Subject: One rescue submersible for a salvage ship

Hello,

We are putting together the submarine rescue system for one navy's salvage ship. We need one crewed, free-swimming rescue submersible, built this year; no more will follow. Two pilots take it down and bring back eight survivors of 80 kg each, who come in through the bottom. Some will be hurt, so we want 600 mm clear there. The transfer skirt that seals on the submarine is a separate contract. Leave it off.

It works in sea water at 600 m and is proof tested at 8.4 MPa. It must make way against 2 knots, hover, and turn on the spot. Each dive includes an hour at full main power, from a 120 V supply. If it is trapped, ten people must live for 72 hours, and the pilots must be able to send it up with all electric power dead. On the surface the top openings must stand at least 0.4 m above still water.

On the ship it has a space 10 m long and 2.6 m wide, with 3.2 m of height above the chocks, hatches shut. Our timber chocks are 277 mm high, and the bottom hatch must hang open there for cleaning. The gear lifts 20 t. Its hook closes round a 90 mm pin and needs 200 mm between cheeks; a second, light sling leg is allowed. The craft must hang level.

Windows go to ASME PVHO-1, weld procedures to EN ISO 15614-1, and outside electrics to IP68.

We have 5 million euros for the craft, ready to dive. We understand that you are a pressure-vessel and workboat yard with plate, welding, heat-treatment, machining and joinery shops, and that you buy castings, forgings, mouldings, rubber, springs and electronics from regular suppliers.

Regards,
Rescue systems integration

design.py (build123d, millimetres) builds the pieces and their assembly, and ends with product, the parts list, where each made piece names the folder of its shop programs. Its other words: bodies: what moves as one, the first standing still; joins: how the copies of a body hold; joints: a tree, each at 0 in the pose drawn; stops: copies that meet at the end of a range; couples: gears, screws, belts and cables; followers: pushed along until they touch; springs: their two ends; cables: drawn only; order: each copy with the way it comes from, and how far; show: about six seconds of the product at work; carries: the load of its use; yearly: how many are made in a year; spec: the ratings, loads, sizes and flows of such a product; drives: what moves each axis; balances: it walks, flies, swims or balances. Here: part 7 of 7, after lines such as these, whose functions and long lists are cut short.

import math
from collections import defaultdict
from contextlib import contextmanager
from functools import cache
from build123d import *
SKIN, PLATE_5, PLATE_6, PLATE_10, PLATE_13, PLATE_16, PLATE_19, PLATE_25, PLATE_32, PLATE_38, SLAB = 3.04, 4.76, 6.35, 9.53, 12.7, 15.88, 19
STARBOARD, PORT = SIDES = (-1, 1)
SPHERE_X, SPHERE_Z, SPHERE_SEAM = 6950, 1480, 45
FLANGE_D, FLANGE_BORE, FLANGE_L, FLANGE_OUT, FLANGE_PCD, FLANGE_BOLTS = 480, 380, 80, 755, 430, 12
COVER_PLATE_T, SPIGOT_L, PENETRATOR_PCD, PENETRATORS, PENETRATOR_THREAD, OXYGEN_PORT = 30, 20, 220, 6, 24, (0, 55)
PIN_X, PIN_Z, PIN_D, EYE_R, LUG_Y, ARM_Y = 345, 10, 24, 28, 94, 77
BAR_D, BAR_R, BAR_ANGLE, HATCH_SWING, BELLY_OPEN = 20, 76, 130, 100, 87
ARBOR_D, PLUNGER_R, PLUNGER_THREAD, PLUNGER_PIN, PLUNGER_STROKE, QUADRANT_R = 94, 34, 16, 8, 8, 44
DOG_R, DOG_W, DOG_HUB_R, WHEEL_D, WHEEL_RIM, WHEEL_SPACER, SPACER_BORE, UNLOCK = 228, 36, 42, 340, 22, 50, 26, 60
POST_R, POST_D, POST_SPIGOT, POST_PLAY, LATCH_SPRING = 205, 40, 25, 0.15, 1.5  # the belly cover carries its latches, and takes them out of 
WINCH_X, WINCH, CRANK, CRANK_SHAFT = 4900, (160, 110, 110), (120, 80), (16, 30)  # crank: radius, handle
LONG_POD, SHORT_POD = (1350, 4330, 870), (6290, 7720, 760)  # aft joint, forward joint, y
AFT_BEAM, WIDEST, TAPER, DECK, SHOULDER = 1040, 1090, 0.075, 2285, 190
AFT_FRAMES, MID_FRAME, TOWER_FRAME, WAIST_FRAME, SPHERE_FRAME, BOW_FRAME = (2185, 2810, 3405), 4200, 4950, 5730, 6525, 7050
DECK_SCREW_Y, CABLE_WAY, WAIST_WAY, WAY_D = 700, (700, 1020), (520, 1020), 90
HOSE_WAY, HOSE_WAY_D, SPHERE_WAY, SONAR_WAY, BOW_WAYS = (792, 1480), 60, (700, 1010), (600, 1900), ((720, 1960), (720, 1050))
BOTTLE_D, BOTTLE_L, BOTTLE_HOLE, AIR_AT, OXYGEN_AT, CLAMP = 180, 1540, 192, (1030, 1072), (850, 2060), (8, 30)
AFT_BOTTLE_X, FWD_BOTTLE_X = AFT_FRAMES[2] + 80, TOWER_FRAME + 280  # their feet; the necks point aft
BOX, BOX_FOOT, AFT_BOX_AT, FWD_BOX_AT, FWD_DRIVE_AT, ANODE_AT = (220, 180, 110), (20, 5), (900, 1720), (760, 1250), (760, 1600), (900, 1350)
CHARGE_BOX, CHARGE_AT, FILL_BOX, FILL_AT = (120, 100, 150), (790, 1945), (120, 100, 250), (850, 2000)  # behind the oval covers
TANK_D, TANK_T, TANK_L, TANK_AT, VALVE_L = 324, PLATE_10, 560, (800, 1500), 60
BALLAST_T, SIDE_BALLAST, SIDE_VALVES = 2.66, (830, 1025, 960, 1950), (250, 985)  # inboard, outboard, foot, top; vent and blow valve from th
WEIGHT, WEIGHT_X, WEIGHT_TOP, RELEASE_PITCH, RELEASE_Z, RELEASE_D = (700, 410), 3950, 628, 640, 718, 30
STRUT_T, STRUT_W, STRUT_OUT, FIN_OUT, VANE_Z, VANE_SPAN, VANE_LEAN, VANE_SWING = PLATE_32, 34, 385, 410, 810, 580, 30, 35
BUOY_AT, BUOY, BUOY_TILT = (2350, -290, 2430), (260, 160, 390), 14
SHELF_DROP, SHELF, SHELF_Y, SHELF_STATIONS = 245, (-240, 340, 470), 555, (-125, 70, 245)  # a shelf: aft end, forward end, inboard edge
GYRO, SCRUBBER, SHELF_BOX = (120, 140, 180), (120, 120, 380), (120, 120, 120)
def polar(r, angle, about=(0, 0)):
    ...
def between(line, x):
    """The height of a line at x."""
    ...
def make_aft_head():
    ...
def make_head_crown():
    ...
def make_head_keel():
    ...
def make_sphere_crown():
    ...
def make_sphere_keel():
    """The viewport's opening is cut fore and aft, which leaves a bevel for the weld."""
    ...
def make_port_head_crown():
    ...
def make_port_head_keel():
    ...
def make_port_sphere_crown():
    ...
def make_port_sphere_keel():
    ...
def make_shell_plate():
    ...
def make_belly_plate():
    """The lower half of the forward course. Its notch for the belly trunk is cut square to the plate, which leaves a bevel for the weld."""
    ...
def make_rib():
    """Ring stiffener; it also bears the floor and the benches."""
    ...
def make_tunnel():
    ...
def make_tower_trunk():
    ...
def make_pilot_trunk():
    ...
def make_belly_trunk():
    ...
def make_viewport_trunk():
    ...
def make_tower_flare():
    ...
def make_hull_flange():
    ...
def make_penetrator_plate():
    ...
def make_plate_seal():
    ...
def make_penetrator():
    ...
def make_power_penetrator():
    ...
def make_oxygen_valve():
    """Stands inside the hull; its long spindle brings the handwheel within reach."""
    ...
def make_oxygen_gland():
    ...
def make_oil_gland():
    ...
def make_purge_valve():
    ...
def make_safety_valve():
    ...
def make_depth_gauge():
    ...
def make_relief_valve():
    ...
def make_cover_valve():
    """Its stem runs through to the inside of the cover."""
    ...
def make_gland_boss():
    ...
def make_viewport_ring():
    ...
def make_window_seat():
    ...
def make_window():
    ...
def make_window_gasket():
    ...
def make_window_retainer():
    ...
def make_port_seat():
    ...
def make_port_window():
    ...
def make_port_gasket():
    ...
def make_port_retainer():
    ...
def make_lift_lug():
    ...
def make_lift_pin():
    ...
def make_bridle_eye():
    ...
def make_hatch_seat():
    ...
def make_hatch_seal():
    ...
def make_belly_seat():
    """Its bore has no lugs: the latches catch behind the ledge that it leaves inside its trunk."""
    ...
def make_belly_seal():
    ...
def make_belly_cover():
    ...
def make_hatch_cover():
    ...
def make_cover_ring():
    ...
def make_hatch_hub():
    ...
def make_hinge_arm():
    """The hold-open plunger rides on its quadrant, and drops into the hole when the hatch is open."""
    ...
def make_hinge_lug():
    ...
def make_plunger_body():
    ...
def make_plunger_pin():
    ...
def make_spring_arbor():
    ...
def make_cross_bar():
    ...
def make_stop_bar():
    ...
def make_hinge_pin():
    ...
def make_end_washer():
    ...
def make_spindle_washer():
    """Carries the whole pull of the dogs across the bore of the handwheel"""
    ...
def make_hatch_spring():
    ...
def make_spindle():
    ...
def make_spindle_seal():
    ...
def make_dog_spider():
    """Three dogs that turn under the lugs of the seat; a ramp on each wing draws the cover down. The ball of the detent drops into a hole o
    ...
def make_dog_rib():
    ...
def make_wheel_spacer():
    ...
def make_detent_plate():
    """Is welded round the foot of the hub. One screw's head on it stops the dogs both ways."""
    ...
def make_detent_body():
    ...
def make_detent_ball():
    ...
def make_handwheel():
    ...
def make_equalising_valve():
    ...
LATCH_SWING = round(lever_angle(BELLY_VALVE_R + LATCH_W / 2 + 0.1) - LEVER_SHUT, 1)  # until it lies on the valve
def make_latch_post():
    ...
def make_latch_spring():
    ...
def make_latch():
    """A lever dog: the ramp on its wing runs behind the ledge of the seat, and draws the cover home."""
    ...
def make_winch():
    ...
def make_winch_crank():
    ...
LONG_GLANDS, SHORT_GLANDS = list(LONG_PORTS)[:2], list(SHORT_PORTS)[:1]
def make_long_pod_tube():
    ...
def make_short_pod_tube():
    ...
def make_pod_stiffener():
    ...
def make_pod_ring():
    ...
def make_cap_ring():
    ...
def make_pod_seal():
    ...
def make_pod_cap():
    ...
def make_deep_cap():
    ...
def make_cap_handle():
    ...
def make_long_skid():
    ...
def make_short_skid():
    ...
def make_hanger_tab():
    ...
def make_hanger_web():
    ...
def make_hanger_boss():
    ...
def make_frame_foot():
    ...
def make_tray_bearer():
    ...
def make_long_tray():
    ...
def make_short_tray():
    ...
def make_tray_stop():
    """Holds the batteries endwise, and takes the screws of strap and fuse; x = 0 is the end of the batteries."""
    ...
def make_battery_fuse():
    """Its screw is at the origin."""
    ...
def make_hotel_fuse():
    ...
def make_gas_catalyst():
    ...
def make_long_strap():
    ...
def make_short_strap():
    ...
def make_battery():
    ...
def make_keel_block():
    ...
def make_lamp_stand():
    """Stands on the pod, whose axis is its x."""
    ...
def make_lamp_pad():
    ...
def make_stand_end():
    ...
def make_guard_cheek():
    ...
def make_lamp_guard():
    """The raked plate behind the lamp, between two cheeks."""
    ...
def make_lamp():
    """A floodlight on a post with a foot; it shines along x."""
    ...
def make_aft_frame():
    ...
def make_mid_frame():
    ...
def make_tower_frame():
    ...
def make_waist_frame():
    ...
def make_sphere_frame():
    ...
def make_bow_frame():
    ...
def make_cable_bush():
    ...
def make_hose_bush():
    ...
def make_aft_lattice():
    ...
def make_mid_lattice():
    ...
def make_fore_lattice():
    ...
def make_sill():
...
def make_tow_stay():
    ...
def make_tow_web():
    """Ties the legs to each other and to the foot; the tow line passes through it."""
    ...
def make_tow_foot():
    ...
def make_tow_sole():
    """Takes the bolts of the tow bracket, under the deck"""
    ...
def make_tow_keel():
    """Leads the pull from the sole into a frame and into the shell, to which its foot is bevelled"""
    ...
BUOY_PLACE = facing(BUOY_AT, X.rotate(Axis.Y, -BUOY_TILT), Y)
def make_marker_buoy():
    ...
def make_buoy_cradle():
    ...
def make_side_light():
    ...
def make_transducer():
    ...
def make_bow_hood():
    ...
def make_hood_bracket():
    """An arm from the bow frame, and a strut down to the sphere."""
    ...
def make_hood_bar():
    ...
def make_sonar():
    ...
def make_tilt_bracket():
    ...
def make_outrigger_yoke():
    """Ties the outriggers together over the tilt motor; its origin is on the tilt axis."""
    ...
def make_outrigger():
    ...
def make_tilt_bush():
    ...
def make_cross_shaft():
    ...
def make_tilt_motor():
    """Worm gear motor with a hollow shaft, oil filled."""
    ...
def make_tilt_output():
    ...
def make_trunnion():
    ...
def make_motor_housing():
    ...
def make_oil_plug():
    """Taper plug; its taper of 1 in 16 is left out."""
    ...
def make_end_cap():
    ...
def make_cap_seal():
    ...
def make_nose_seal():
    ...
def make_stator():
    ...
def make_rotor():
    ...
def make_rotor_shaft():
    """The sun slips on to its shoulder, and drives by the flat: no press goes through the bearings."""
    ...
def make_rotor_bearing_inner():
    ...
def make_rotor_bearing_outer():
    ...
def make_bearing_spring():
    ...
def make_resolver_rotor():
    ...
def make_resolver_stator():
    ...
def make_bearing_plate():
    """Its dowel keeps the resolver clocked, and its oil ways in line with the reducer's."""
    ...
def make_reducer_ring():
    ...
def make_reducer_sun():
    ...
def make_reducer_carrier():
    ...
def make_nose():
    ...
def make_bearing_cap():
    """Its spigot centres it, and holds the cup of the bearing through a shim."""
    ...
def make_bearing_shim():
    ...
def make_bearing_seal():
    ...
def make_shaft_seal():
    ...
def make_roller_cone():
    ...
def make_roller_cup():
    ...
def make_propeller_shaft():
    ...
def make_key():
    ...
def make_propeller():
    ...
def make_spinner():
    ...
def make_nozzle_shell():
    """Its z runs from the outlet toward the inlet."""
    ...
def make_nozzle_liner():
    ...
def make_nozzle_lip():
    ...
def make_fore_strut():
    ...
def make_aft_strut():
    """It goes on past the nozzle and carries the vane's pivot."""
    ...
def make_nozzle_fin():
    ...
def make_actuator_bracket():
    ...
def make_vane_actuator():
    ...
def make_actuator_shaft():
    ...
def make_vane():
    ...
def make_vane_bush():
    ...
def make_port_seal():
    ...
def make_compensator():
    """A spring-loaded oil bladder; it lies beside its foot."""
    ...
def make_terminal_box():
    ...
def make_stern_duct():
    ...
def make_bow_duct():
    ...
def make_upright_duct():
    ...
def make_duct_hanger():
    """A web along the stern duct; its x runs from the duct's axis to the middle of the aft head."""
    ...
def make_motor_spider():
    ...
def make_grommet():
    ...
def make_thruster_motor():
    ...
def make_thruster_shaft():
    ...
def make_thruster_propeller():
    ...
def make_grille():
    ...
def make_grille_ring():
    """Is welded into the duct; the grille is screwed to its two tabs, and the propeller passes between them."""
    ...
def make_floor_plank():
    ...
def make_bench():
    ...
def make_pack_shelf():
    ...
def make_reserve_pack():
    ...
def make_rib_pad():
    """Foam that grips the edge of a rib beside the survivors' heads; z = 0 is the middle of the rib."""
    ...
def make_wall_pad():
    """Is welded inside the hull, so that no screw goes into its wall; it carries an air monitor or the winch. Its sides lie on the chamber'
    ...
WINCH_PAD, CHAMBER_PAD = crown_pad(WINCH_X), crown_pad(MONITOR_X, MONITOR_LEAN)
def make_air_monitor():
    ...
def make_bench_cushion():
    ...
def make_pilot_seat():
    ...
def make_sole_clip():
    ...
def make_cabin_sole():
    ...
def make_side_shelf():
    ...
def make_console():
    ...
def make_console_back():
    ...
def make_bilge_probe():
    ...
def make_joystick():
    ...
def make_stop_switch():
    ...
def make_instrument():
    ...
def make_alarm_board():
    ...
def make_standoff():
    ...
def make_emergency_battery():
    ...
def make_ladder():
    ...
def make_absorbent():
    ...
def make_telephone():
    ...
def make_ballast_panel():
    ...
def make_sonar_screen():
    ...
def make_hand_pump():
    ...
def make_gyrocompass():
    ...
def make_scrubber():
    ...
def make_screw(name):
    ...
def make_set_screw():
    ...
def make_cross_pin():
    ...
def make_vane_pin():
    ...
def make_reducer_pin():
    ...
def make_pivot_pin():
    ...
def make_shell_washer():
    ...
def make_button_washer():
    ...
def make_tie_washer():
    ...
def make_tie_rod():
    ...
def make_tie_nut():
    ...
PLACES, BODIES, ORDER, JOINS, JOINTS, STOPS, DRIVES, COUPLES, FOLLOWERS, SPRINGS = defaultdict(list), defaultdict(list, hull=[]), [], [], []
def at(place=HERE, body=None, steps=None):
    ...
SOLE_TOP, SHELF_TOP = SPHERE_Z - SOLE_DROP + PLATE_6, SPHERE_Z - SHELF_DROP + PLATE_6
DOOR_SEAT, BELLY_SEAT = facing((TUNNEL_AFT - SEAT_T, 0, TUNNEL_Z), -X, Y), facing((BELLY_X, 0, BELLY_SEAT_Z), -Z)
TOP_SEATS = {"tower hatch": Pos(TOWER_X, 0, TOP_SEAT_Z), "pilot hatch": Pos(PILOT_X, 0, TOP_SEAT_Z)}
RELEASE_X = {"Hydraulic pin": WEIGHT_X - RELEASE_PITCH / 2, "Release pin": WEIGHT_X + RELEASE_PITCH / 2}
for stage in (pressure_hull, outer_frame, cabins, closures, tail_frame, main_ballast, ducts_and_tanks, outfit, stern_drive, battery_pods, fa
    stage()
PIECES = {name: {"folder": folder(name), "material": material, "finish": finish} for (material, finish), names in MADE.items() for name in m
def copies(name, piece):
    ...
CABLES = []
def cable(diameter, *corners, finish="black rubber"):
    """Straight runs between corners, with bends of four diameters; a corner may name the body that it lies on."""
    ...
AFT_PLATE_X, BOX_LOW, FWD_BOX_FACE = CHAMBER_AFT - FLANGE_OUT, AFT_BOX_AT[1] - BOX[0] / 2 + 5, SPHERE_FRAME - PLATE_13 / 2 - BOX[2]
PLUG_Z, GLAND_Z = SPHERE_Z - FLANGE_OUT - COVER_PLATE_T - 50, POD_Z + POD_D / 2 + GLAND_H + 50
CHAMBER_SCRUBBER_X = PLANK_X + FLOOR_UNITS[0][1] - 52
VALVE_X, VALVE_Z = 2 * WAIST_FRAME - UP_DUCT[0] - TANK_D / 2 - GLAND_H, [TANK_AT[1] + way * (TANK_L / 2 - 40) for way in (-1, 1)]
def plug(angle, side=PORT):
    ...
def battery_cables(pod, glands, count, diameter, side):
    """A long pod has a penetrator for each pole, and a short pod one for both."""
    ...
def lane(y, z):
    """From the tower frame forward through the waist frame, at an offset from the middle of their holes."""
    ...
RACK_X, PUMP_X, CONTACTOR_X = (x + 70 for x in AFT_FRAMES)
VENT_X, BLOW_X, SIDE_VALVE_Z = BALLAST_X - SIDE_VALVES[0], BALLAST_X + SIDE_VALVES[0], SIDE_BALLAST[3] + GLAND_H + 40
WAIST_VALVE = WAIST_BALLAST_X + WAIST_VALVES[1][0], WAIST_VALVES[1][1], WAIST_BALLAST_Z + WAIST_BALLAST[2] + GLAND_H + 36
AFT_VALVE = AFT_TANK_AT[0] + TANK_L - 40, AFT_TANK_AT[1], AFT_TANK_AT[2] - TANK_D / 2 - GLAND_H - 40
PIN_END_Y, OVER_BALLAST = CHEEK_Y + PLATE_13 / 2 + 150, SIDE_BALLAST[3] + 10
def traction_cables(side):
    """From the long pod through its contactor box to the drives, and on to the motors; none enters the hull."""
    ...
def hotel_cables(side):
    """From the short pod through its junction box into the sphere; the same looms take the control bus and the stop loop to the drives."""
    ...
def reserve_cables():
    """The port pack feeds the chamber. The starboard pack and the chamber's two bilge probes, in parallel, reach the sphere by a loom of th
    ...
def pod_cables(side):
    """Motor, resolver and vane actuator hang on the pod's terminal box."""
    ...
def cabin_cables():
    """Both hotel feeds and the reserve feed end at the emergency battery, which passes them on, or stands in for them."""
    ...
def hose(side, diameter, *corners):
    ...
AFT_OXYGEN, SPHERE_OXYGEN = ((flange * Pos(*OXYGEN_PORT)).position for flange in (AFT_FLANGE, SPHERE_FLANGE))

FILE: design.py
def hoses(side):
    """Sea water from the pump to both trim tanks, air to the main ballast tanks, oxygen to both cabins, and the lines that fill the bottles."""
    (y, z), past, valve_x = HOSE_WAY, TOWER_FRAME + 100, VALVE_X - 38
    pump, aft_neck, fwd_neck = (PUMP_X + 1, AFT_BOX_AT[0] - 42), AFT_BOTTLE_X - BOTTLE_L, FWD_BOTTLE_X - BOTTLE_L
    hose(side, 10, (*pump, BOX_LOW + 7), (*pump, 1540), (pump[0] + 100, y, z - 17), (past, y, z - 17), (valve_x, TANK_AT[0], 1420), (valve_x, TANK_AT[0], VALVE_Z[0] + 17))
    x_aft, y_aft, z_aft = AFT_VALVE
    hose(side, 10, (pump[0] + 15, pump[1] + 15, BOX_LOW + 7), (2900, 873, 1400), (2900, 640, 1080), (2900, 500, 880), (2900, 480, z_aft), (x_aft + 12, y_aft + 12, z_aft))
    hose(side, 10, (aft_neck + 2, *AIR_AT), (aft_neck - 60, *AIR_AT), (aft_neck - 60, y, z + 17), (BLOW_X, y, z + 17), (BLOW_X, y - 4, OVER_BALLAST), (BLOW_X, 930, OVER_BALLAST),
         (BLOW_X, SIDE_VALVES[1] - 18, SIDE_VALVE_Z - 10))
    hose(side, 10, (aft_neck + 2, *OXYGEN_AT), (aft_neck - 70, *OXYGEN_AT), (aft_neck - 70, 790, 1600), (1500, 520, 1560), (1200, 200, 1560), (1180, 8, AFT_OXYGEN.Z), (AFT_PLATE_X - COVER_PLATE_T - 48, 8, AFT_OXYGEN.Z))
    x_foot, y_foot = SPHERE_OXYGEN.X, side * SPHERE_OXYGEN.Y + 8
    hose(side, 10, (fwd_neck + 2, *OXYGEN_AT), (fwd_neck - 70, *OXYGEN_AT), (fwd_neck - 70, y, z), (past, y, z), (past + 80, 740, 1150), *lane(8, 22)[1:],
         (6250, 250, 760), (6780, y_foot, 585), (x_foot, y_foot, 585), (x_foot, y_foot, SPHERE_OXYGEN.Z - COVER_PLATE_T - 48))
    fill = WAIST_FRAME - PLATE_13 / 2 - FILL_BOX[2]
    for way, neck in ((1, [(aft_neck - 30, y + 14, z + 8), (aft_neck - 30, AIR_AT[0] - 20, AIR_AT[1] + 30), (aft_neck + 2, AIR_AT[0] - 8, AIR_AT[1] + 8)]),
                      (-1, [(fwd_neck - 40, y + 14, z - 8), (fwd_neck - 40, OXYGEN_AT[0], OXYGEN_AT[1] - 40), (fwd_neck + 2, OXYGEN_AT[0], OXYGEN_AT[1] - 11)])):
        hose(side, 6, (fill, FILL_AT[0] + 20 * way, FILL_AT[1] - 30), (5330, FILL_AT[0] + 20 * way, FILL_AT[1] - 30), (past + 30, y + 50 + 20 * way, 1750), (past, y + 14, z + 8 * way), *neck)
    hose(side, 6, (fwd_neck + 2, OXYGEN_AT[0] - 11, OXYGEN_AT[1]), (fwd_neck - 100, OXYGEN_AT[0] - 40, OXYGEN_AT[1] - 30), (fwd_neck - 100, y + 14, z - 8), (aft_neck - 40, y + 14, z - 8),
         (aft_neck - 40, OXYGEN_AT[0], OXYGEN_AT[1] - 40), (aft_neck + 2, OXYGEN_AT[0], OXYGEN_AT[1] - 11))
    start = [(*plug(120), PLUG_Z), (*plug(120), 530), (6650, 95, 530)]
    if side == STARBOARD:
        x_valve, y_valve, z_valve = WAIST_VALVE
        hose(side, 10, (BLOW_X - 50, y, z + 17), (past + 50, y, z + 17), (5250, 700, 1900), (5600, 380, 2030), (5820, 380, 2030), (5860, 320, z_valve), (x_valve - 11, y_valve + 15, z_valve))
        x_buoy, y_buoy = BUOY_HOSE[0], -BUOY_HOSE[1]
        hose(side, 6, *start, (6200, 330, 760), (5850, 400, 1200), (5830, 400, 1950), (5600, 380, 1990), (5300, 320, 2200), (5000, y_buoy, 2245), (x_buoy, y_buoy, 2245), (x_buoy, y_buoy, DECK))
    else:
        x = RELEASE_X["Hydraulic pin"]
        hose(side, 6, *start, (6250, 270, 700), *lane(20, -10)[::-1], (x + 20, CABLE_WAY[0] + 20, CABLE_WAY[1] - 10), (x - 10, 500, 820), (x, 330, RELEASE_Z), (x, PIN_END_Y, RELEASE_Z))


def cabin_hoses():
    level, valve_x = AFT_OXYGEN.Z, AFT_PLATE_X + SPIGOT_L + 35
    hose(STARBOARD, 10, (valve_x, 18, level), (valve_x, 90, level), (1700, 90, level), (2150, 30, 1300), (CHAMBER_SCRUBBER_X + 9, 30, 1300))
    floor, shelf = SPHERE_Z - FLANGE_OUT + 2 - SOLE_TOP, SHELF_TOP - SOLE_TOP
    with at(Pos(SPHERE_X, 0, SOLE_TOP)):
        y = SPHERE_OXYGEN.Y
        hose(PORT, 10, (-18, y, floor + 55), (-75, y + 25, floor + 65), (-35, 60, -60), (-35, 60, 50), (-60, 200, 12), (-60, 440, 12), (-110, 430, shelf + 170), (SHELF_STATIONS[0], SHELF_Y - 52, shelf + 170))
        for side in SIDES:
            x, y = polar(PENETRATOR_PCD / 2, 120 * side)
            rise, along = (-70, -30 + 8 * side), -55 + 10 * side
            cable(6, (x, y, floor - 4), (x, y, -170), (*rise, -60), (*rise, 40), (along, -150, 8), (along, -420, 8), (SHELF_STATIONS[1] + 15 * side, -430, shelf + 80),
                  (SHELF_STATIONS[1] + 15 * side, SHELF_BOX[1] / 2 - SHELF_Y, shelf + 80), finish="stainless steel")


def lines():
    """The wire of the winch is made fast to the aft latch post, and is laid slack to starboard while people pass; the buoy's line is made fast to its cradle."""
    pivot = Pos(PIN_X, 0, PIN_Z)
    on_cover = [(*(BELLY_SEAT * pivot * Rot(0, BELLY_OPEN, 0) * pivot.inverse() * Pos(spot)).position, "belly hatch") for spot in ((POST_D / 2 - POST_R, 0, -15), (-70, 80, -10), (150, 60, -15))]
    in_trunk = [tuple((BELLY_SEAT * Pos(spot)).position) for spot in ((235, 0, 10), (245, 0, -90), (150, 215, -180), (60, 245, -300))]
    drum = (WINCH_PAD * Pos(30, WINCH[1] / 2, WINCH[2] / 2)).position
    cable(4, *on_cover, *in_trunk, (5200, -560, 1250), (5050, -690, 1600), (drum.X, -480, 2030), (drum.X, -200, drum.Z), tuple(drum), finish="stainless steel")
    cable(4, tuple((BUOY_PLACE * Pos(0, -between([(30, BUOY[1] / 2), (BAND_AT - 50, BUOY[0] / 2)], 200), 200)).position), (CRADLE_X - 25, BUOY_AT[1], DECK + 40))


for hand in SIDES:
    hoses(hand)
    battery_cables(LONG_POD, LONG_GLANDS, 5, 16, hand)
    battery_cables(SHORT_POD, SHORT_GLANDS, 2, 8, hand)
    traction_cables(hand)
    hotel_cables(hand)
    pod_cables(hand)
reserve_cables()
cabin_cables()
cabin_hoses()
lines()


if __name__ == "__main__":
    assembly = Compound(children=[
        *copies("Shell plate", make_shell_plate()),  # Shell plate

        *copies("Belly plate", make_belly_plate()),  # Belly plate
        *copies("Rib", make_rib()),  # Rib
        *copies("Wall pad", make_wall_pad()),  # Wall pad
        *copies("Pack shelf", make_pack_shelf()),  # Pack shelf
        *copies("Aft head", make_aft_head()),  # Aft head
        *copies("Hull flange", make_hull_flange()),  # Hull flange
        *copies("Head keel", make_head_keel()),  # Head keel
        *copies("Port head keel", make_port_head_keel()),  # Port head keel
        *copies("Head crown", make_head_crown()),  # Head crown
        *copies("Port head crown", make_port_head_crown()),  # Port head crown
        *copies("Tunnel", make_tunnel()),  # Tunnel
        *copies("Hatch seat", make_hatch_seat()),  # Hatch seat
        *copies("Hinge lug", make_hinge_lug()),  # Hinge lug
        *copies("Stop bar", make_stop_bar()),  # Stop bar
        *copies("Belly trunk", make_belly_trunk()),  # Belly trunk
        *copies("Belly seat", make_belly_seat()),  # Belly seat
        *copies("Tower trunk", make_tower_trunk()),  # Tower trunk
        *copies("Tower flare", make_tower_flare()),  # Tower flare
        *copies("Port seat", make_port_seat()),  # Port seat
        *copies("Hatch seal", make_hatch_seal()),  # Hatch seal
        *copies("Handwheel", make_handwheel()),  # Handwheel
        *copies("Wheel spacer", make_wheel_spacer()),  # Wheel spacer
        *copies("Dog spider", make_dog_spider()),  # Dog spider
        *copies("Dog rib", make_dog_rib()),  # Dog rib
        *copies("Cover ring", make_cover_ring()),  # Cover ring
        *copies("Hatch cover", make_hatch_cover()),  # Hatch cover
        *copies("Hatch hub", make_hatch_hub()),  # Hatch hub
        *copies("Hinge arm", make_hinge_arm()),  # Hinge arm
        *copies("Cross bar", make_cross_bar()),  # Cross bar
        *copies("Detent plate", make_detent_plate()),  # Detent plate
        *copies("Detent body", make_detent_body()),  # Detent body
        *copies("Detent ball", make_detent_ball()),  # Detent ball
        *copies("Cover valve", make_cover_valve()),  # Cover valve
        *copies("Hinge pin", make_hinge_pin()),  # Hinge pin
        *copies("End washer", make_end_washer()),  # End washer
        *copies("Hub bolt", make_screw("Hub bolt")),  # Hub bolt
        *copies("Spindle", make_spindle()),  # Spindle
        *copies("Spindle seal", make_spindle_seal()),  # Spindle seal
        *copies("Spindle washer", make_spindle_washer()),  # Spindle washer
        *copies("Ring screw", make_screw("Ring screw")),  # Ring screw
        *copies("Sphere keel", make_sphere_keel()),  # Sphere keel
        *copies("Port sphere keel", make_port_sphere_keel()),  # Port sphere keel
        *copies("Sole clip", make_sole_clip()),  # Sole clip
        *copies("Cabin sole", make_cabin_sole()),  # Cabin sole
        *copies("Side shelf", make_side_shelf()),  # Side shelf
        *copies("Sphere crown", make_sphere_crown()),  # Sphere crown
        *copies("Port sphere crown", make_port_sphere_crown()),  # Port sphere crown
        *copies("Viewport trunk", make_viewport_trunk()),  # Viewport trunk
        *copies("Viewport ring", make_viewport_ring()),  # Viewport ring
        *copies("Window seat", make_window_seat()),  # Window seat
        *copies("Pilot trunk", make_pilot_trunk()),  # Pilot trunk
        *copies("Lift lug", make_lift_lug()),  # Lift lug
        *copies("Lift pin", make_lift_pin()),  # Lift pin
        *copies("Bridle eye", make_bridle_eye()),  # Bridle eye
        *copies("Aft frame", make_aft_frame()),  # Aft frame
        *copies("Mid frame", make_mid_frame()),  # Mid frame
        *copies("Tower frame", make_tower_frame()),  # Tower frame
        *copies("Waist frame", make_waist_frame()),  # Waist frame
        *copies("Sphere frame", make_sphere_frame()),  # Sphere frame
        *copies("Bow frame", make_bow_frame()),  # Bow frame
        *copies("Frame foot", make_frame_foot()),  # Frame foot
        *copies("Hood bracket", make_hood_bracket()),  # Hood bracket
        *copies("Hood bar", make_hood_bar()),  # Hood bar
        *copies("Tow keel", make_tow_keel()),  # Tow keel
        *copies("Tow sole", make_tow_sole()),  # Tow sole
        *copies("Deck bearer", make_deck_bearer()),  # Deck bearer
        *copies("Release cheek", make_release_cheek()),  # Release cheek
        *copies("Bilge probe", make_bilge_probe()),  # Bilge probe
        *copies("Reserve pack", make_reserve_pack()),  # Reserve pack
        *copies("Air monitor", make_air_monitor()),  # Air monitor
        *copies("Winch", make_winch()),  # Winch
        *copies("Winch crank", make_winch_crank()),  # Winch crank
        *copies("Absorbent", make_absorbent()),  # Absorbent
        *copies("Unit screw", make_screw("Unit screw")),  # Unit screw
        *copies("Rib pad", make_rib_pad()),  # Rib pad
        *copies("Floor plank", make_floor_plank()),  # Floor plank
        *copies("Panel screw", make_screw("Panel screw")),  # Panel screw
        *copies("Bench", make_bench()),  # Bench
        *copies("Bench cushion", make_bench_cushion()),  # Bench cushion
        *copies("Scrubber", make_scrubber()),  # Scrubber
        *copies("Ladder", make_ladder()),  # Ladder
        *copies("Console", make_console()),  # Console
        *copies("Standoff", make_standoff()),  # Standoff
        *copies("Alarm board", make_alarm_board()),  # Alarm board
        *copies("Board screw", make_screw("Board screw")),  # Board screw
        *copies("Console back", make_console_back()),  # Console back
        *copies("Joystick", make_joystick()),  # Joystick
        *copies("Desk screw", make_screw("Desk screw")),  # Desk screw
        *copies("Stop switch", make_stop_switch()),  # Stop switch
        *copies("Instrument", make_instrument()),  # Instrument
        *copies("Emergency battery", make_emergency_battery()),  # Emergency battery
        *copies("Gyrocompass", make_gyrocompass()),  # Gyrocompass
        *copies("Hand pump", make_hand_pump()),  # Hand pump
        *copies("Sonar screen", make_sonar_screen()),  # Sonar screen
        *copies("Pilot seat", make_pilot_seat()),  # Pilot seat
        *copies("Ballast panel", make_ballast_panel()),  # Ballast panel
        *copies("Telephone", make_telephone()),  # Telephone
        *copies("Hatch spring", make_hatch_spring()),  # Hatch spring
        *copies("Spring arbor", make_spring_arbor()),  # Spring arbor
        *copies("Plunger body", make_plunger_body()),  # Plunger body
        *copies("Plunger pin", make_plunger_pin()),  # Plunger pin
        *copies("Belly seal", make_belly_seal()),  # Belly seal
        *copies("Belly cover", make_belly_cover()),  # Belly cover
        *copies("Equalising valve", make_equalising_valve()),  # Equalising valve
        *copies("Latch post", make_latch_post()),  # Latch post
        *copies("Latch spring", make_latch_spring()),  # Latch spring
        *copies("Latch", make_latch()),  # Latch
        *copies("Penetrator plate", make_penetrator_plate()),  # Penetrator plate
        *copies("Plate seal", make_plate_seal()),  # Plate seal
        *copies("Penetrator", make_penetrator()),  # Penetrator
        *copies("Oxygen gland", make_oxygen_gland()),  # Oxygen gland
        *copies("Oxygen valve", make_oxygen_valve()),  # Oxygen valve
        *copies("Plate bolt", make_screw("Plate bolt")),  # Plate bolt
        *copies("Depth gauge", make_depth_gauge()),  # Depth gauge
        *copies("Oil gland", make_oil_gland()),  # Oil gland
        *copies("Window", make_window()),  # Window
        *copies("Window gasket", make_window_gasket()),  # Window gasket
        *copies("Window retainer", make_window_retainer()),  # Window retainer
        *copies("Port window", make_port_window()),  # Port window
        *copies("Port gasket", make_port_gasket()),  # Port gasket
        *copies("Port retainer", make_port_retainer()),  # Port retainer
        *copies("Port screw", make_screw("Port screw")),  # Port screw
        *copies("Tail girder", make_tail_girder()),  # Tail girder
        *copies("Upper former", make_upper_former()),  # Upper former
        *copies("Lower former", make_lower_former()),  # Lower former
        *copies("Tail bulkhead", make_tail_bulkhead()),  # Tail bulkhead
        *copies("Tilt bracket", make_tilt_bracket()),  # Tilt bracket
        *copies("Outrigger", make_outrigger()),  # Outrigger
        *copies("Outrigger yoke", make_outrigger_yoke()),  # Outrigger yoke
        *copies("Cone former", make_cone_former()),  # Cone former
        *copies("Ballast shell", make_ballast_shell()),  # Ballast shell
        *copies("Ballast baffle", make_ballast_baffle()),  # Ballast baffle
        *copies("Ballast wall", make_ballast_wall()),  # Ballast wall
        *copies("Gland boss", make_gland_boss()),  # Gland boss
        *copies("Tank valve", make_tank_valve()),  # Tank valve
        *copies("Waist ballast", make_waist_ballast()),  # Waist ballast
        *copies("Ballast end", make_ballast_end()),  # Ballast end
        *copies("Stern duct", make_stern_duct()),  # Stern duct
        *copies("Duct hanger", make_duct_hanger()),  # Duct hanger
        *copies("Grommet", make_grommet()),  # Grommet
        *copies("Motor spider", make_motor_spider()),  # Motor spider
        *copies("Thruster motor", make_thruster_motor()),  # Thruster motor
        *copies("Thruster shaft", make_thruster_shaft()),  # Thruster shaft
        *copies("Motor screw", make_screw("Motor screw")),  # Motor screw
        *copies("Thruster propeller", make_thruster_propeller()),  # Thruster propeller
        *copies("Bow duct", make_bow_duct()),  # Bow duct
        *copies("Saddle", make_saddle()),  # Saddle
        *copies("Grille ring", make_grille_ring()),  # Grille ring
        *copies("Grille", make_grille()),  # Grille
        *copies("Grille screw", make_screw("Grille screw")),  # Grille screw
        *copies("Upright duct", make_upright_duct()),  # Upright duct
        *copies("Tank shell", make_tank_shell()),  # Tank shell
        *copies("Tank end", make_tank_end()),  # Tank end
        *copies("Safety valve", make_safety_valve()),  # Safety valve
        *copies("Keel saddle", make_keel_saddle()),  # Keel saddle
        *copies("Aft lattice", make_aft_lattice()),  # Aft lattice
        *copies("Cable bush", make_cable_bush()),  # Cable bush
        *copies("Hose bush", make_hose_bush()),  # Hose bush
        *copies("Anode", make_anode()),  # Anode
        *copies("Chopper rack", make_chopper_rack()),  # Chopper rack
        *copies("Power pack", make_power_pack()),  # Power pack
        *copies("Contactor box", make_contactor_box()),  # Contactor box
        *copies("Junction box", make_junction_box()),  # Junction box
        *copies("Thruster drive", make_thruster_drive()),  # Thruster drive
        *copies("Charging box", make_charging_box()),  # Charging box
        *copies("Filling box", make_filling_box()),  # Filling box
        *copies("Stern float", make_float("Stern float")),  # Stern float
        *copies("Core float", make_float("Core float")),  # Core float
        *copies("Duct float", make_float("Duct float")),  # Duct float
        *copies("Ridge float", make_float("Ridge float")),  # Ridge float
        *copies("Flat float", make_float("Flat float")),  # Flat float
        *copies("Tail float", make_float("Tail float")),  # Tail float
        *copies("Flank float", make_float("Flank float")),  # Flank float
        *copies("Head float", make_float("Head float")),  # Head float
        *copies("Quarter float", make_float("Quarter float")),  # Quarter float
        *copies("Bulge float", make_float("Bulge float")),  # Bulge float
        *copies("Outer bulge float", make_float("Outer bulge float")),  # Outer bulge float
        *copies("Hip float", make_float("Hip float")),  # Hip float
        *copies("Haunch float", make_float("Haunch float")),  # Haunch float
        *copies("Lower aft float", make_float("Lower aft float")),  # Lower aft float
        *copies("Upper aft float", make_float("Upper aft float")),  # Upper aft float
        *copies("Crest float", make_float("Crest float")),  # Crest float
        *copies("Bilge float", make_float("Bilge float")),  # Bilge float
        *copies("Side float", make_float("Side float")),  # Side float
        *copies("Lower liner float", make_float("Lower liner float")),  # Lower liner float
        *copies("Liner float", make_float("Liner float")),  # Liner float
        *copies("Shoulder float", make_float("Shoulder float")),  # Shoulder float
        *copies("Tow float", make_float("Tow float")),  # Tow float
        *copies("Deck float", make_float("Deck float")),  # Deck float
        *copies("Lower waist float", make_float("Lower waist float")),  # Lower waist float
        *copies("Waist float", make_float("Waist float")),  # Waist float
        *copies("Upper waist float", make_float("Upper waist float")),  # Upper waist float
        *copies("Ballast float", make_float("Ballast float")),  # Ballast float
        *copies("Walk float", make_float("Walk float")),  # Walk float
        *copies("Neck float", make_float("Neck float")),  # Neck float
        *copies("Bow float", make_float("Bow float")),  # Bow float
        *copies("Box float", make_float("Box float")),  # Box float
        *copies("Tunnel float", make_float("Tunnel float")),  # Tunnel float
        *copies("Tower float", make_float("Tower float")),  # Tower float
        *copies("Step float", make_float("Step float")),  # Step float
        *copies("Chine float", make_float("Chine float")),  # Chine float
        *copies("Bottle liner", make_bottle_liner()),  # Bottle liner
        *copies("Bottle clamp", make_bottle_clamp()),  # Bottle clamp
        *copies("Oxygen bottle", make_oxygen_bottle()),  # Oxygen bottle
        *copies("Air bottle", make_air_bottle()),  # Air bottle
        *copies("Drop weight", make_drop_weight()),  # Drop weight
        *copies("Weight eye", make_weight_eye()),  # Weight eye
        *copies("Hydraulic pin", make_hydraulic_pin()),  # Hydraulic pin
        *copies("Release pin", make_release_pin()),  # Release pin
        *copies("Aft keel float", make_float("Aft keel float")),  # Aft keel float
        *copies("Fore keel float", make_float("Fore keel float")),  # Fore keel float
        *copies("Belly float", make_float("Belly float")),  # Belly float
        *copies("Heel float", make_float("Heel float")),  # Heel float
        *copies("Garboard float", make_float("Garboard float")),  # Garboard float
        *copies("Skeg float", make_float("Skeg float")),  # Skeg float
        *copies("Mid keel float", make_float("Mid keel float")),  # Mid keel float
        *copies("Throat float", make_float("Throat float")),  # Throat float
        *copies("Sonar", make_sonar()),  # Sonar
        *copies("Tilt bush", make_tilt_bush()),  # Tilt bush
        *copies("Tilt motor", make_tilt_motor()),  # Tilt motor
        *copies("Tilt output", make_tilt_output()),  # Tilt output
        *copies("Cross shaft", make_cross_shaft()),  # Cross shaft
        *copies("Cross pin", make_cross_pin()),  # Cross pin
        *copies("Upper cone", make_upper_cone()),  # Upper cone
        *copies("Shell washer", make_shell_washer()),  # Shell washer
        *copies("Shell screw", make_screw("Shell screw")),  # Shell screw
        *copies("Lower cone", make_lower_cone()),  # Lower cone
        *copies("Cover screw", make_screw("Cover screw")),  # Cover screw
        *copies("Upper tail shell", make_upper_tail_shell()),  # Upper tail shell
        *copies("Tail belly", make_tail_belly()),  # Tail belly
        *copies("Tail flank", make_tail_flank()),  # Tail flank
        *copies("Tail ledge", make_tail_ledge()),  # Tail ledge
        *copies("Button washer", make_button_washer()),  # Button washer
        *copies("Button screw", make_screw("Button screw")),  # Button screw
        *copies("Port upper tail shell", make_port_upper_tail_shell()),  # Port upper tail shell
        *copies("Port tail belly", make_port_tail_belly()),  # Port tail belly
        *copies("Port tail flank", make_port_tail_flank()),  # Port tail flank
        *copies("Port tail ledge", make_port_tail_ledge()),  # Port tail ledge
        *copies("Motor housing", make_motor_housing()),  # Motor housing
        *copies("Trunnion", make_trunnion()),  # Trunnion
        *copies("Stator", make_stator()),  # Stator
        *copies("End cap", make_end_cap()),  # End cap
        *copies("Bearing spring", make_bearing_spring()),  # Bearing spring
        *copies("Oil plug", make_oil_plug()),  # Oil plug
        *copies("Cap seal", make_cap_seal()),  # Cap seal
        *copies("Cap screw", make_screw("Cap screw")),  # Cap screw
        *copies("Rotor shaft", make_rotor_shaft()),  # Rotor shaft
        *copies("Rotor", make_rotor()),  # Rotor
        *copies("Resolver rotor", make_resolver_rotor()),  # Resolver rotor
        *copies("Resolver stator", make_resolver_stator()),  # Resolver stator
        *copies("Rotor bearing inner", make_rotor_bearing_inner()),  # Rotor bearing inner
        *copies("Rotor bearing outer", make_rotor_bearing_outer()),  # Rotor bearing outer
        *copies("Bearing plate", make_bearing_plate()),  # Bearing plate
        *copies("Reducer ring", make_reducer_ring()),  # Reducer ring
        *copies("Reducer sun", make_reducer_sun()),  # Reducer sun
        *copies("Reducer carrier", make_reducer_carrier()),  # Reducer carrier
        *copies("Nose", make_nose()),  # Nose
        *copies("Nozzle lip", make_nozzle_lip()),  # Nozzle lip
        *copies("Nozzle liner", make_nozzle_liner()),  # Nozzle liner
        *copies("Nozzle shell", make_nozzle_shell()),  # Nozzle shell
        *copies("Nozzle fin", make_nozzle_fin()),  # Nozzle fin
        *copies("Actuator bracket", make_actuator_bracket()),  # Actuator bracket
        *copies("Fore strut", make_fore_strut()),  # Fore strut
        *copies("Aft strut", make_aft_strut()),  # Aft strut
        *copies("Reducer pin", make_reducer_pin()),  # Reducer pin
        *copies("Nose seal", make_nose_seal()),  # Nose seal
        *copies("Propeller shaft", make_propeller_shaft()),  # Propeller shaft
        *copies("Roller cone", make_roller_cone()),  # Roller cone
        *copies("Roller cup", make_roller_cup()),  # Roller cup
        *copies("Bearing shim", make_bearing_shim()),  # Bearing shim
        *copies("Bearing cap", make_bearing_cap()),  # Bearing cap
        *copies("Bearing screw", make_screw("Bearing screw")),  # Bearing screw
        *copies("Shaft seal", make_shaft_seal()),  # Shaft seal
        *copies("Bearing seal", make_bearing_seal()),  # Bearing seal
        *copies("Key", make_key()),  # Key
        *copies("Nose screw", make_screw("Nose screw")),  # Nose screw
        *copies("Propeller", make_propeller()),  # Propeller
        *copies("Spinner", make_spinner()),  # Spinner
        *copies("Spinner screw", make_screw("Spinner screw")),  # Spinner screw
        *copies("Vane", make_vane()),  # Vane
        *copies("Vane bush", make_vane_bush()),  # Vane bush
        *copies("Pivot pin", make_pivot_pin()),  # Pivot pin
        *copies("Set screw", make_set_screw()),  # Set screw
        *copies("Vane actuator", make_vane_actuator()),  # Vane actuator
        *copies("Actuator shaft", make_actuator_shaft()),  # Actuator shaft
        *copies("Short screw", make_screw("Short screw")),  # Short screw
        *copies("Vane pin", make_vane_pin()),  # Vane pin
        *copies("Compensator", make_compensator()),  # Compensator
        *copies("Port seal", make_port_seal()),  # Port seal
        *copies("Terminal box", make_terminal_box()),  # Terminal box
        *copies("Long pod tube", make_long_pod_tube()),  # Long pod tube
        *copies("Long skid", make_long_skid()),  # Long skid
        *copies("Hanger web", make_hanger_web()),  # Hanger web
        *copies("Hanger tab", make_hanger_tab()),  # Hanger tab
        *copies("Hanger boss", make_hanger_boss()),  # Hanger boss
        *copies("Tray bearer", make_tray_bearer()),  # Tray bearer
        *copies("Pod stiffener", make_pod_stiffener()),  # Pod stiffener
        *copies("Pod ring", make_pod_ring()),  # Pod ring
        *copies("Power penetrator", make_power_penetrator()),  # Power penetrator
        *copies("Relief valve", make_relief_valve()),  # Relief valve
        *copies("Purge valve", make_purge_valve()),  # Purge valve
        *copies("Long tray", make_long_tray()),  # Long tray
        *copies("Tray stop", make_tray_stop()),  # Tray stop
        *copies("Battery", make_battery()),  # Battery
        *copies("Long strap", make_long_strap()),  # Long strap
        *copies("Battery fuse", make_battery_fuse()),  # Battery fuse
        *copies("Gas catalyst", make_gas_catalyst()),  # Gas catalyst
        *copies("Pod seal", make_pod_seal()),  # Pod seal
        *copies("Cap ring", make_cap_ring()),  # Cap ring
        *copies("Pod cap", make_pod_cap()),  # Pod cap
        *copies("Cap handle", make_cap_handle()),  # Cap handle
        *copies("Pod bolt", make_screw("Pod bolt")),  # Pod bolt
        *copies("Hanger bolt", make_screw("Hanger bolt")),  # Hanger bolt
        *copies("Short pod tube", make_short_pod_tube()),  # Short pod tube
        *copies("Short skid", make_short_skid()),  # Short skid
        *copies("Stand end", make_stand_end()),  # Stand end
        *copies("Lamp stand", make_lamp_stand()),  # Lamp stand
        *copies("Guard cheek", make_guard_cheek()),  # Guard cheek
        *copies("Lamp guard", make_lamp_guard()),  # Lamp guard
        *copies("Lamp pad", make_lamp_pad()),  # Lamp pad
        *copies("Lamp", make_lamp()),  # Lamp
        *copies("Short tray", make_short_tray()),  # Short tray
        *copies("Short strap", make_short_strap()),  # Short strap
        *copies("Hotel fuse", make_hotel_fuse()),  # Hotel fuse
        *copies("Deep cap", make_deep_cap()),  # Deep cap
        *copies("Mid lattice", make_mid_lattice()),  # Mid lattice
        *copies("Fore lattice", make_fore_lattice()),  # Fore lattice
        *copies("Sill", make_sill()),  # Sill
        *copies("Aft lip", make_aft_lip()),  # Aft lip
        *copies("Nose sill", make_nose_sill()),  # Nose sill
        *copies("Fore lip", make_fore_lip()),  # Fore lip
        *copies("Bow rim", make_bow_rim()),  # Bow rim
        *copies("Name panel", make_name_panel()),  # Name panel
        *copies("Quarter panel", make_quarter_panel()),  # Quarter panel
        *copies("Lower mid panel", make_lower_mid_panel()),  # Lower mid panel
        *copies("Lower door panel", make_lower_door_panel()),  # Lower door panel
        *copies("Lower tower panel", make_lower_tower_panel()),  # Lower tower panel
        *copies("Lower step panel", make_lower_step_panel()),  # Lower step panel
        *copies("Lower bow panel", make_lower_bow_panel()),  # Lower bow panel
        *copies("Blister panel", make_blister_panel()),  # Blister panel
        *copies("Blister nose", make_blister_nose()),  # Blister nose
        *copies("Upper mid panel", make_upper_mid_panel()),  # Upper mid panel
        *copies("Upper door panel", make_upper_door_panel()),  # Upper door panel
        *copies("Upper tower panel", make_upper_tower_panel()),  # Upper tower panel
        *copies("Upper step panel", make_upper_step_panel()),  # Upper step panel
        *copies("Upper bow panel", make_upper_bow_panel()),  # Upper bow panel
        *copies("Turn button", make_turn_button()),  # Turn button
        *copies("Clamp pad", make_clamp_pad()),  # Clamp pad
        *copies("Oval cover", make_oval_cover()),  # Oval cover
        *copies("Flap", make_flap()),  # Flap
        *copies("Flap tab", make_flap_tab()),  # Flap tab
        *copies("Flap screw", make_screw("Flap screw")),  # Flap screw
        *copies("Port bow rim", make_port_bow_rim()),  # Port bow rim
        *copies("Port blister panel", make_port_blister_panel()),  # Port blister panel
        *copies("Port blister nose", make_port_blister_nose()),  # Port blister nose
        *copies("Port mid panel", make_port_mid_panel()),  # Port mid panel
        *copies("Port door panel", make_port_door_panel()),  # Port door panel
        *copies("Port tower panel", make_port_tower_panel()),  # Port tower panel
        *copies("Port step panel", make_port_step_panel()),  # Port step panel
        *copies("Port bow panel", make_port_bow_panel()),  # Port bow panel
        *copies("Aft deck", make_aft_deck()),  # Aft deck
        *copies("Bow hood", make_bow_hood()),  # Bow hood
        *copies("Cleat", make_cleat()),  # Cleat
        *copies("Tall cleat", make_tall_cleat()),  # Tall cleat
        *copies("Tower deck", make_tower_deck()),  # Tower deck
        *copies("Tower aft wall", make_tower_aft_wall()),  # Tower aft wall
        *copies("Tower fore wall", make_tower_fore_wall()),  # Tower fore wall
        *copies("Tower web", make_tower_web()),  # Tower web
        *copies("Tower wing", make_tower_wing()),  # Tower wing
        *copies("Cleat screw", make_screw("Cleat screw")),  # Cleat screw
        *copies("Aft cheek", make_aft_cheek()),  # Aft cheek
        *copies("Side light", make_side_light()),  # Side light
        *copies("Fore cheek", make_fore_cheek()),  # Fore cheek
        *copies("Port tower aft wall", make_port_tower_aft_wall()),  # Port tower aft wall
        *copies("Port tower fore wall", make_port_tower_fore_wall()),  # Port tower fore wall
        *copies("Tower crown", make_tower_crown()),  # Tower crown
        *copies("Transducer", make_transducer()),  # Transducer
        *copies("Buoy cradle", make_buoy_cradle()),  # Buoy cradle
        *copies("Marker buoy", make_marker_buoy()),  # Marker buoy
        *copies("Tow foot", make_tow_foot()),  # Tow foot
        *copies("Tow web", make_tow_web()),  # Tow web
        *copies("Tow bracket", make_tow_bracket()),  # Tow bracket
        *copies("Tow stay", make_tow_stay()),  # Tow stay
        *copies("Tow bolt", make_screw("Tow bolt")),  # Tow bolt
        *copies("Red housing", make_red_housing()),  # Red housing
        *copies("Horn float", make_float("Horn float")),  # Horn float
        *copies("Deck house", make_deck_house()),  # Deck house
        *copies("House float", make_house_float()),  # House float
        *copies("Roof float", make_roof_float()),  # Roof float
        *copies("Tie rod", make_tie_rod()),  # Tie rod
        *copies("Tie washer", make_tie_washer()),  # Tie washer
        *copies("Tie nut", make_tie_nut()),  # Tie nut
        *copies("House top", make_house_top()),  # House top
        *copies("Keel block", make_keel_block()),  # Keel block
    ])

# Traction rails, one a side, 120 V and 21 kWh each: five 24 V 175 Ah batteries (144 V on charge) and a 250 A 250 V fuse in the long pod, two 250 A penetrators and two 70 mm2 cables to the
#   contactor box (250 A) on the frame. Neither pole is earthed, and no traction cable enters the hull. A side draws 210 A when all its drives peak. The box feeds
#   the chopper rack aft (22 mm, 165 A): main motor, 110 A peak on 150 A, by a 24 mm cable of 3 x 25 mm2 to the 150 A terminal box, and a 10 mm cable for resolver,
#     vane actuator and its feedback; trim pump (15 A, 12 mm); to starboard the tilt motor (15 A; its 12 mm cable brings back encoder and limit switches, and its worm
#     holds the pods), to port the stern thruster (41 A peak on 50 A, 12 mm);
#   the thruster drive forward (18 mm, 85 A): lift thruster and, to starboard, bow thruster (50 A, 12 mm); floodlight (4 A, through the junction box, 8 mm); charging box (12 mm).
# Hotel rails, one a side, 24 V 20 A: two batteries (48 V) and a 30 A fuse in the short pod, and a converter in the junction box. Each feeds its side's drives, tank valves (8 mm),
#   side lights and transducers (7 mm), sonar (8 mm) and the chamber's scrubber (10 mm, on diodes), and enters the sphere by a 14 mm loom, with the control bus and the stop loop.
#   Both end on diodes at the emergency battery (24 V 24 Ah), which feeds the console and each unit in the sphere (5 to 10 mm) and, when both fail, stands in for them.
#   The console's alarm board takes joystick, display, stop switch (5 mm) and the bilge probes, each cabin's on an input of its own (4 mm); the depth gauge is led to the display.
# Reserve, for 72 hours: two packs of 24 V 96 Ah in the chamber, which switch in by themselves. The port one (2.3 kWh, 8 mm) carries the chamber's scrubber and air monitor,
#   21 W or 1.5 kWh. The starboard one joins the emergency battery (together 2.9 kWh) for the sphere's scrubber, air monitor and telephone, 36 W or 2.6 kWh, and leaves
#   the rest for valves and release pin. Its 12 mm loom runs outside the hull from plate to plate, and takes the chamber's bilge probes with it.
# The stop switch drops the relay on the alarm board, which opens both traction contactors; the hotel rails stay up.
# Either pin frees the drop weight (294 kg in water): the electric one by the guarded switch on the ballast panel, through a penetrator and an 8 mm cable of its own,
#   or the hydraulic one by the hand pump, which needs no current and also lets the marker buoy go.
# The three main ballast tanks hold 350 l; blown, they lift the top hatches 0.5 m out of the sea. Each has a vent valve, and a blow valve on the air bottles.
# The pumps fill and empty four closed trim tanks of 50 l, two forward and two aft: 100 kg either way, or 5 degrees of pitch.
# Oxygen passes a non-return gland and a hand stop valve into each cabin; 40 kg of absorbent last ten people 72 hours. An air monitor in each cabin shows oxygen, CO2
#   and pressure, and a hand valve in each cover evens the pressure before it is undogged. The bottles are filled behind the aft oval covers,
#   and the batteries charged behind the forward ones, with nitrogen led through each pod from its purge valve to its relief valve.
# The craft goes down with 640 kg of water bags, and leaves them for its eight passengers. They are left out, as is the mating skirt, which this craft doesn't wear
product = {
    "name": "MSM-1/S rescue submersible",
    "yearly": 1,
    "pieces": PIECES,
    "bodies": dict(BODIES),
    "joins": JOINS,
    "joints": JOINTS,
    "stops": STOPS,
    "couples": COUPLES,
    "followers": FOLLOWERS,
    "springs": SPRINGS,
    "drives": DRIVES,
    "cables": CABLES,
    "order": ORDER,
    "balances": True,  # it swims
    "carries": [{"on": [f"Bench-{k}"], "newtons": 3200} for k in (1, 2)],
    "show": [
        {"move": {"belly hatch": -BELLY_OPEN, "belly winch": 1440}, "seconds": 0.8},
        {"move": {f"belly latch {k}": -LATCH_SWING for k in (1, 2, 3)}, "seconds": 0.3},
        {"move": {"stern drive": -90, "starboard vane": VANE_LEAN, "port vane": -VANE_LEAN}, "seconds": 1.5},
        {"move": {"starboard propeller": 1080, "port propeller": 1080, "starboard vane": VANE_LEAN + 25, "port vane": 25 - VANE_LEAN}, "seconds": 1.5, "steady": True},
        {"move": {"starboard propeller": 2160, "port propeller": 2160, "starboard vane": VANE_LEAN - 25, "port vane": -25 - VANE_LEAN, "stern thruster": 1440, "bow thruster": 1440,
                  "starboard lift thruster": 1440, "port lift thruster": 1440}, "seconds": 1.5, "steady": True},
        {"move": {"stern drive": 0, "tower hatch dogs": UNLOCK, "pilot hatch dogs": UNLOCK}, "seconds": 1},
        {"move": {"tower hatch": HATCH_SWING, "pilot hatch": HATCH_SWING}, "seconds": 1},
        {"move": {f"{name} plunger": PLUNGER_STROKE for name in TOP_SEATS}, "seconds": 0.2},
    ],
    "spec": {"grams": 13_800_000, "volts": 120, "ip": 68},
}
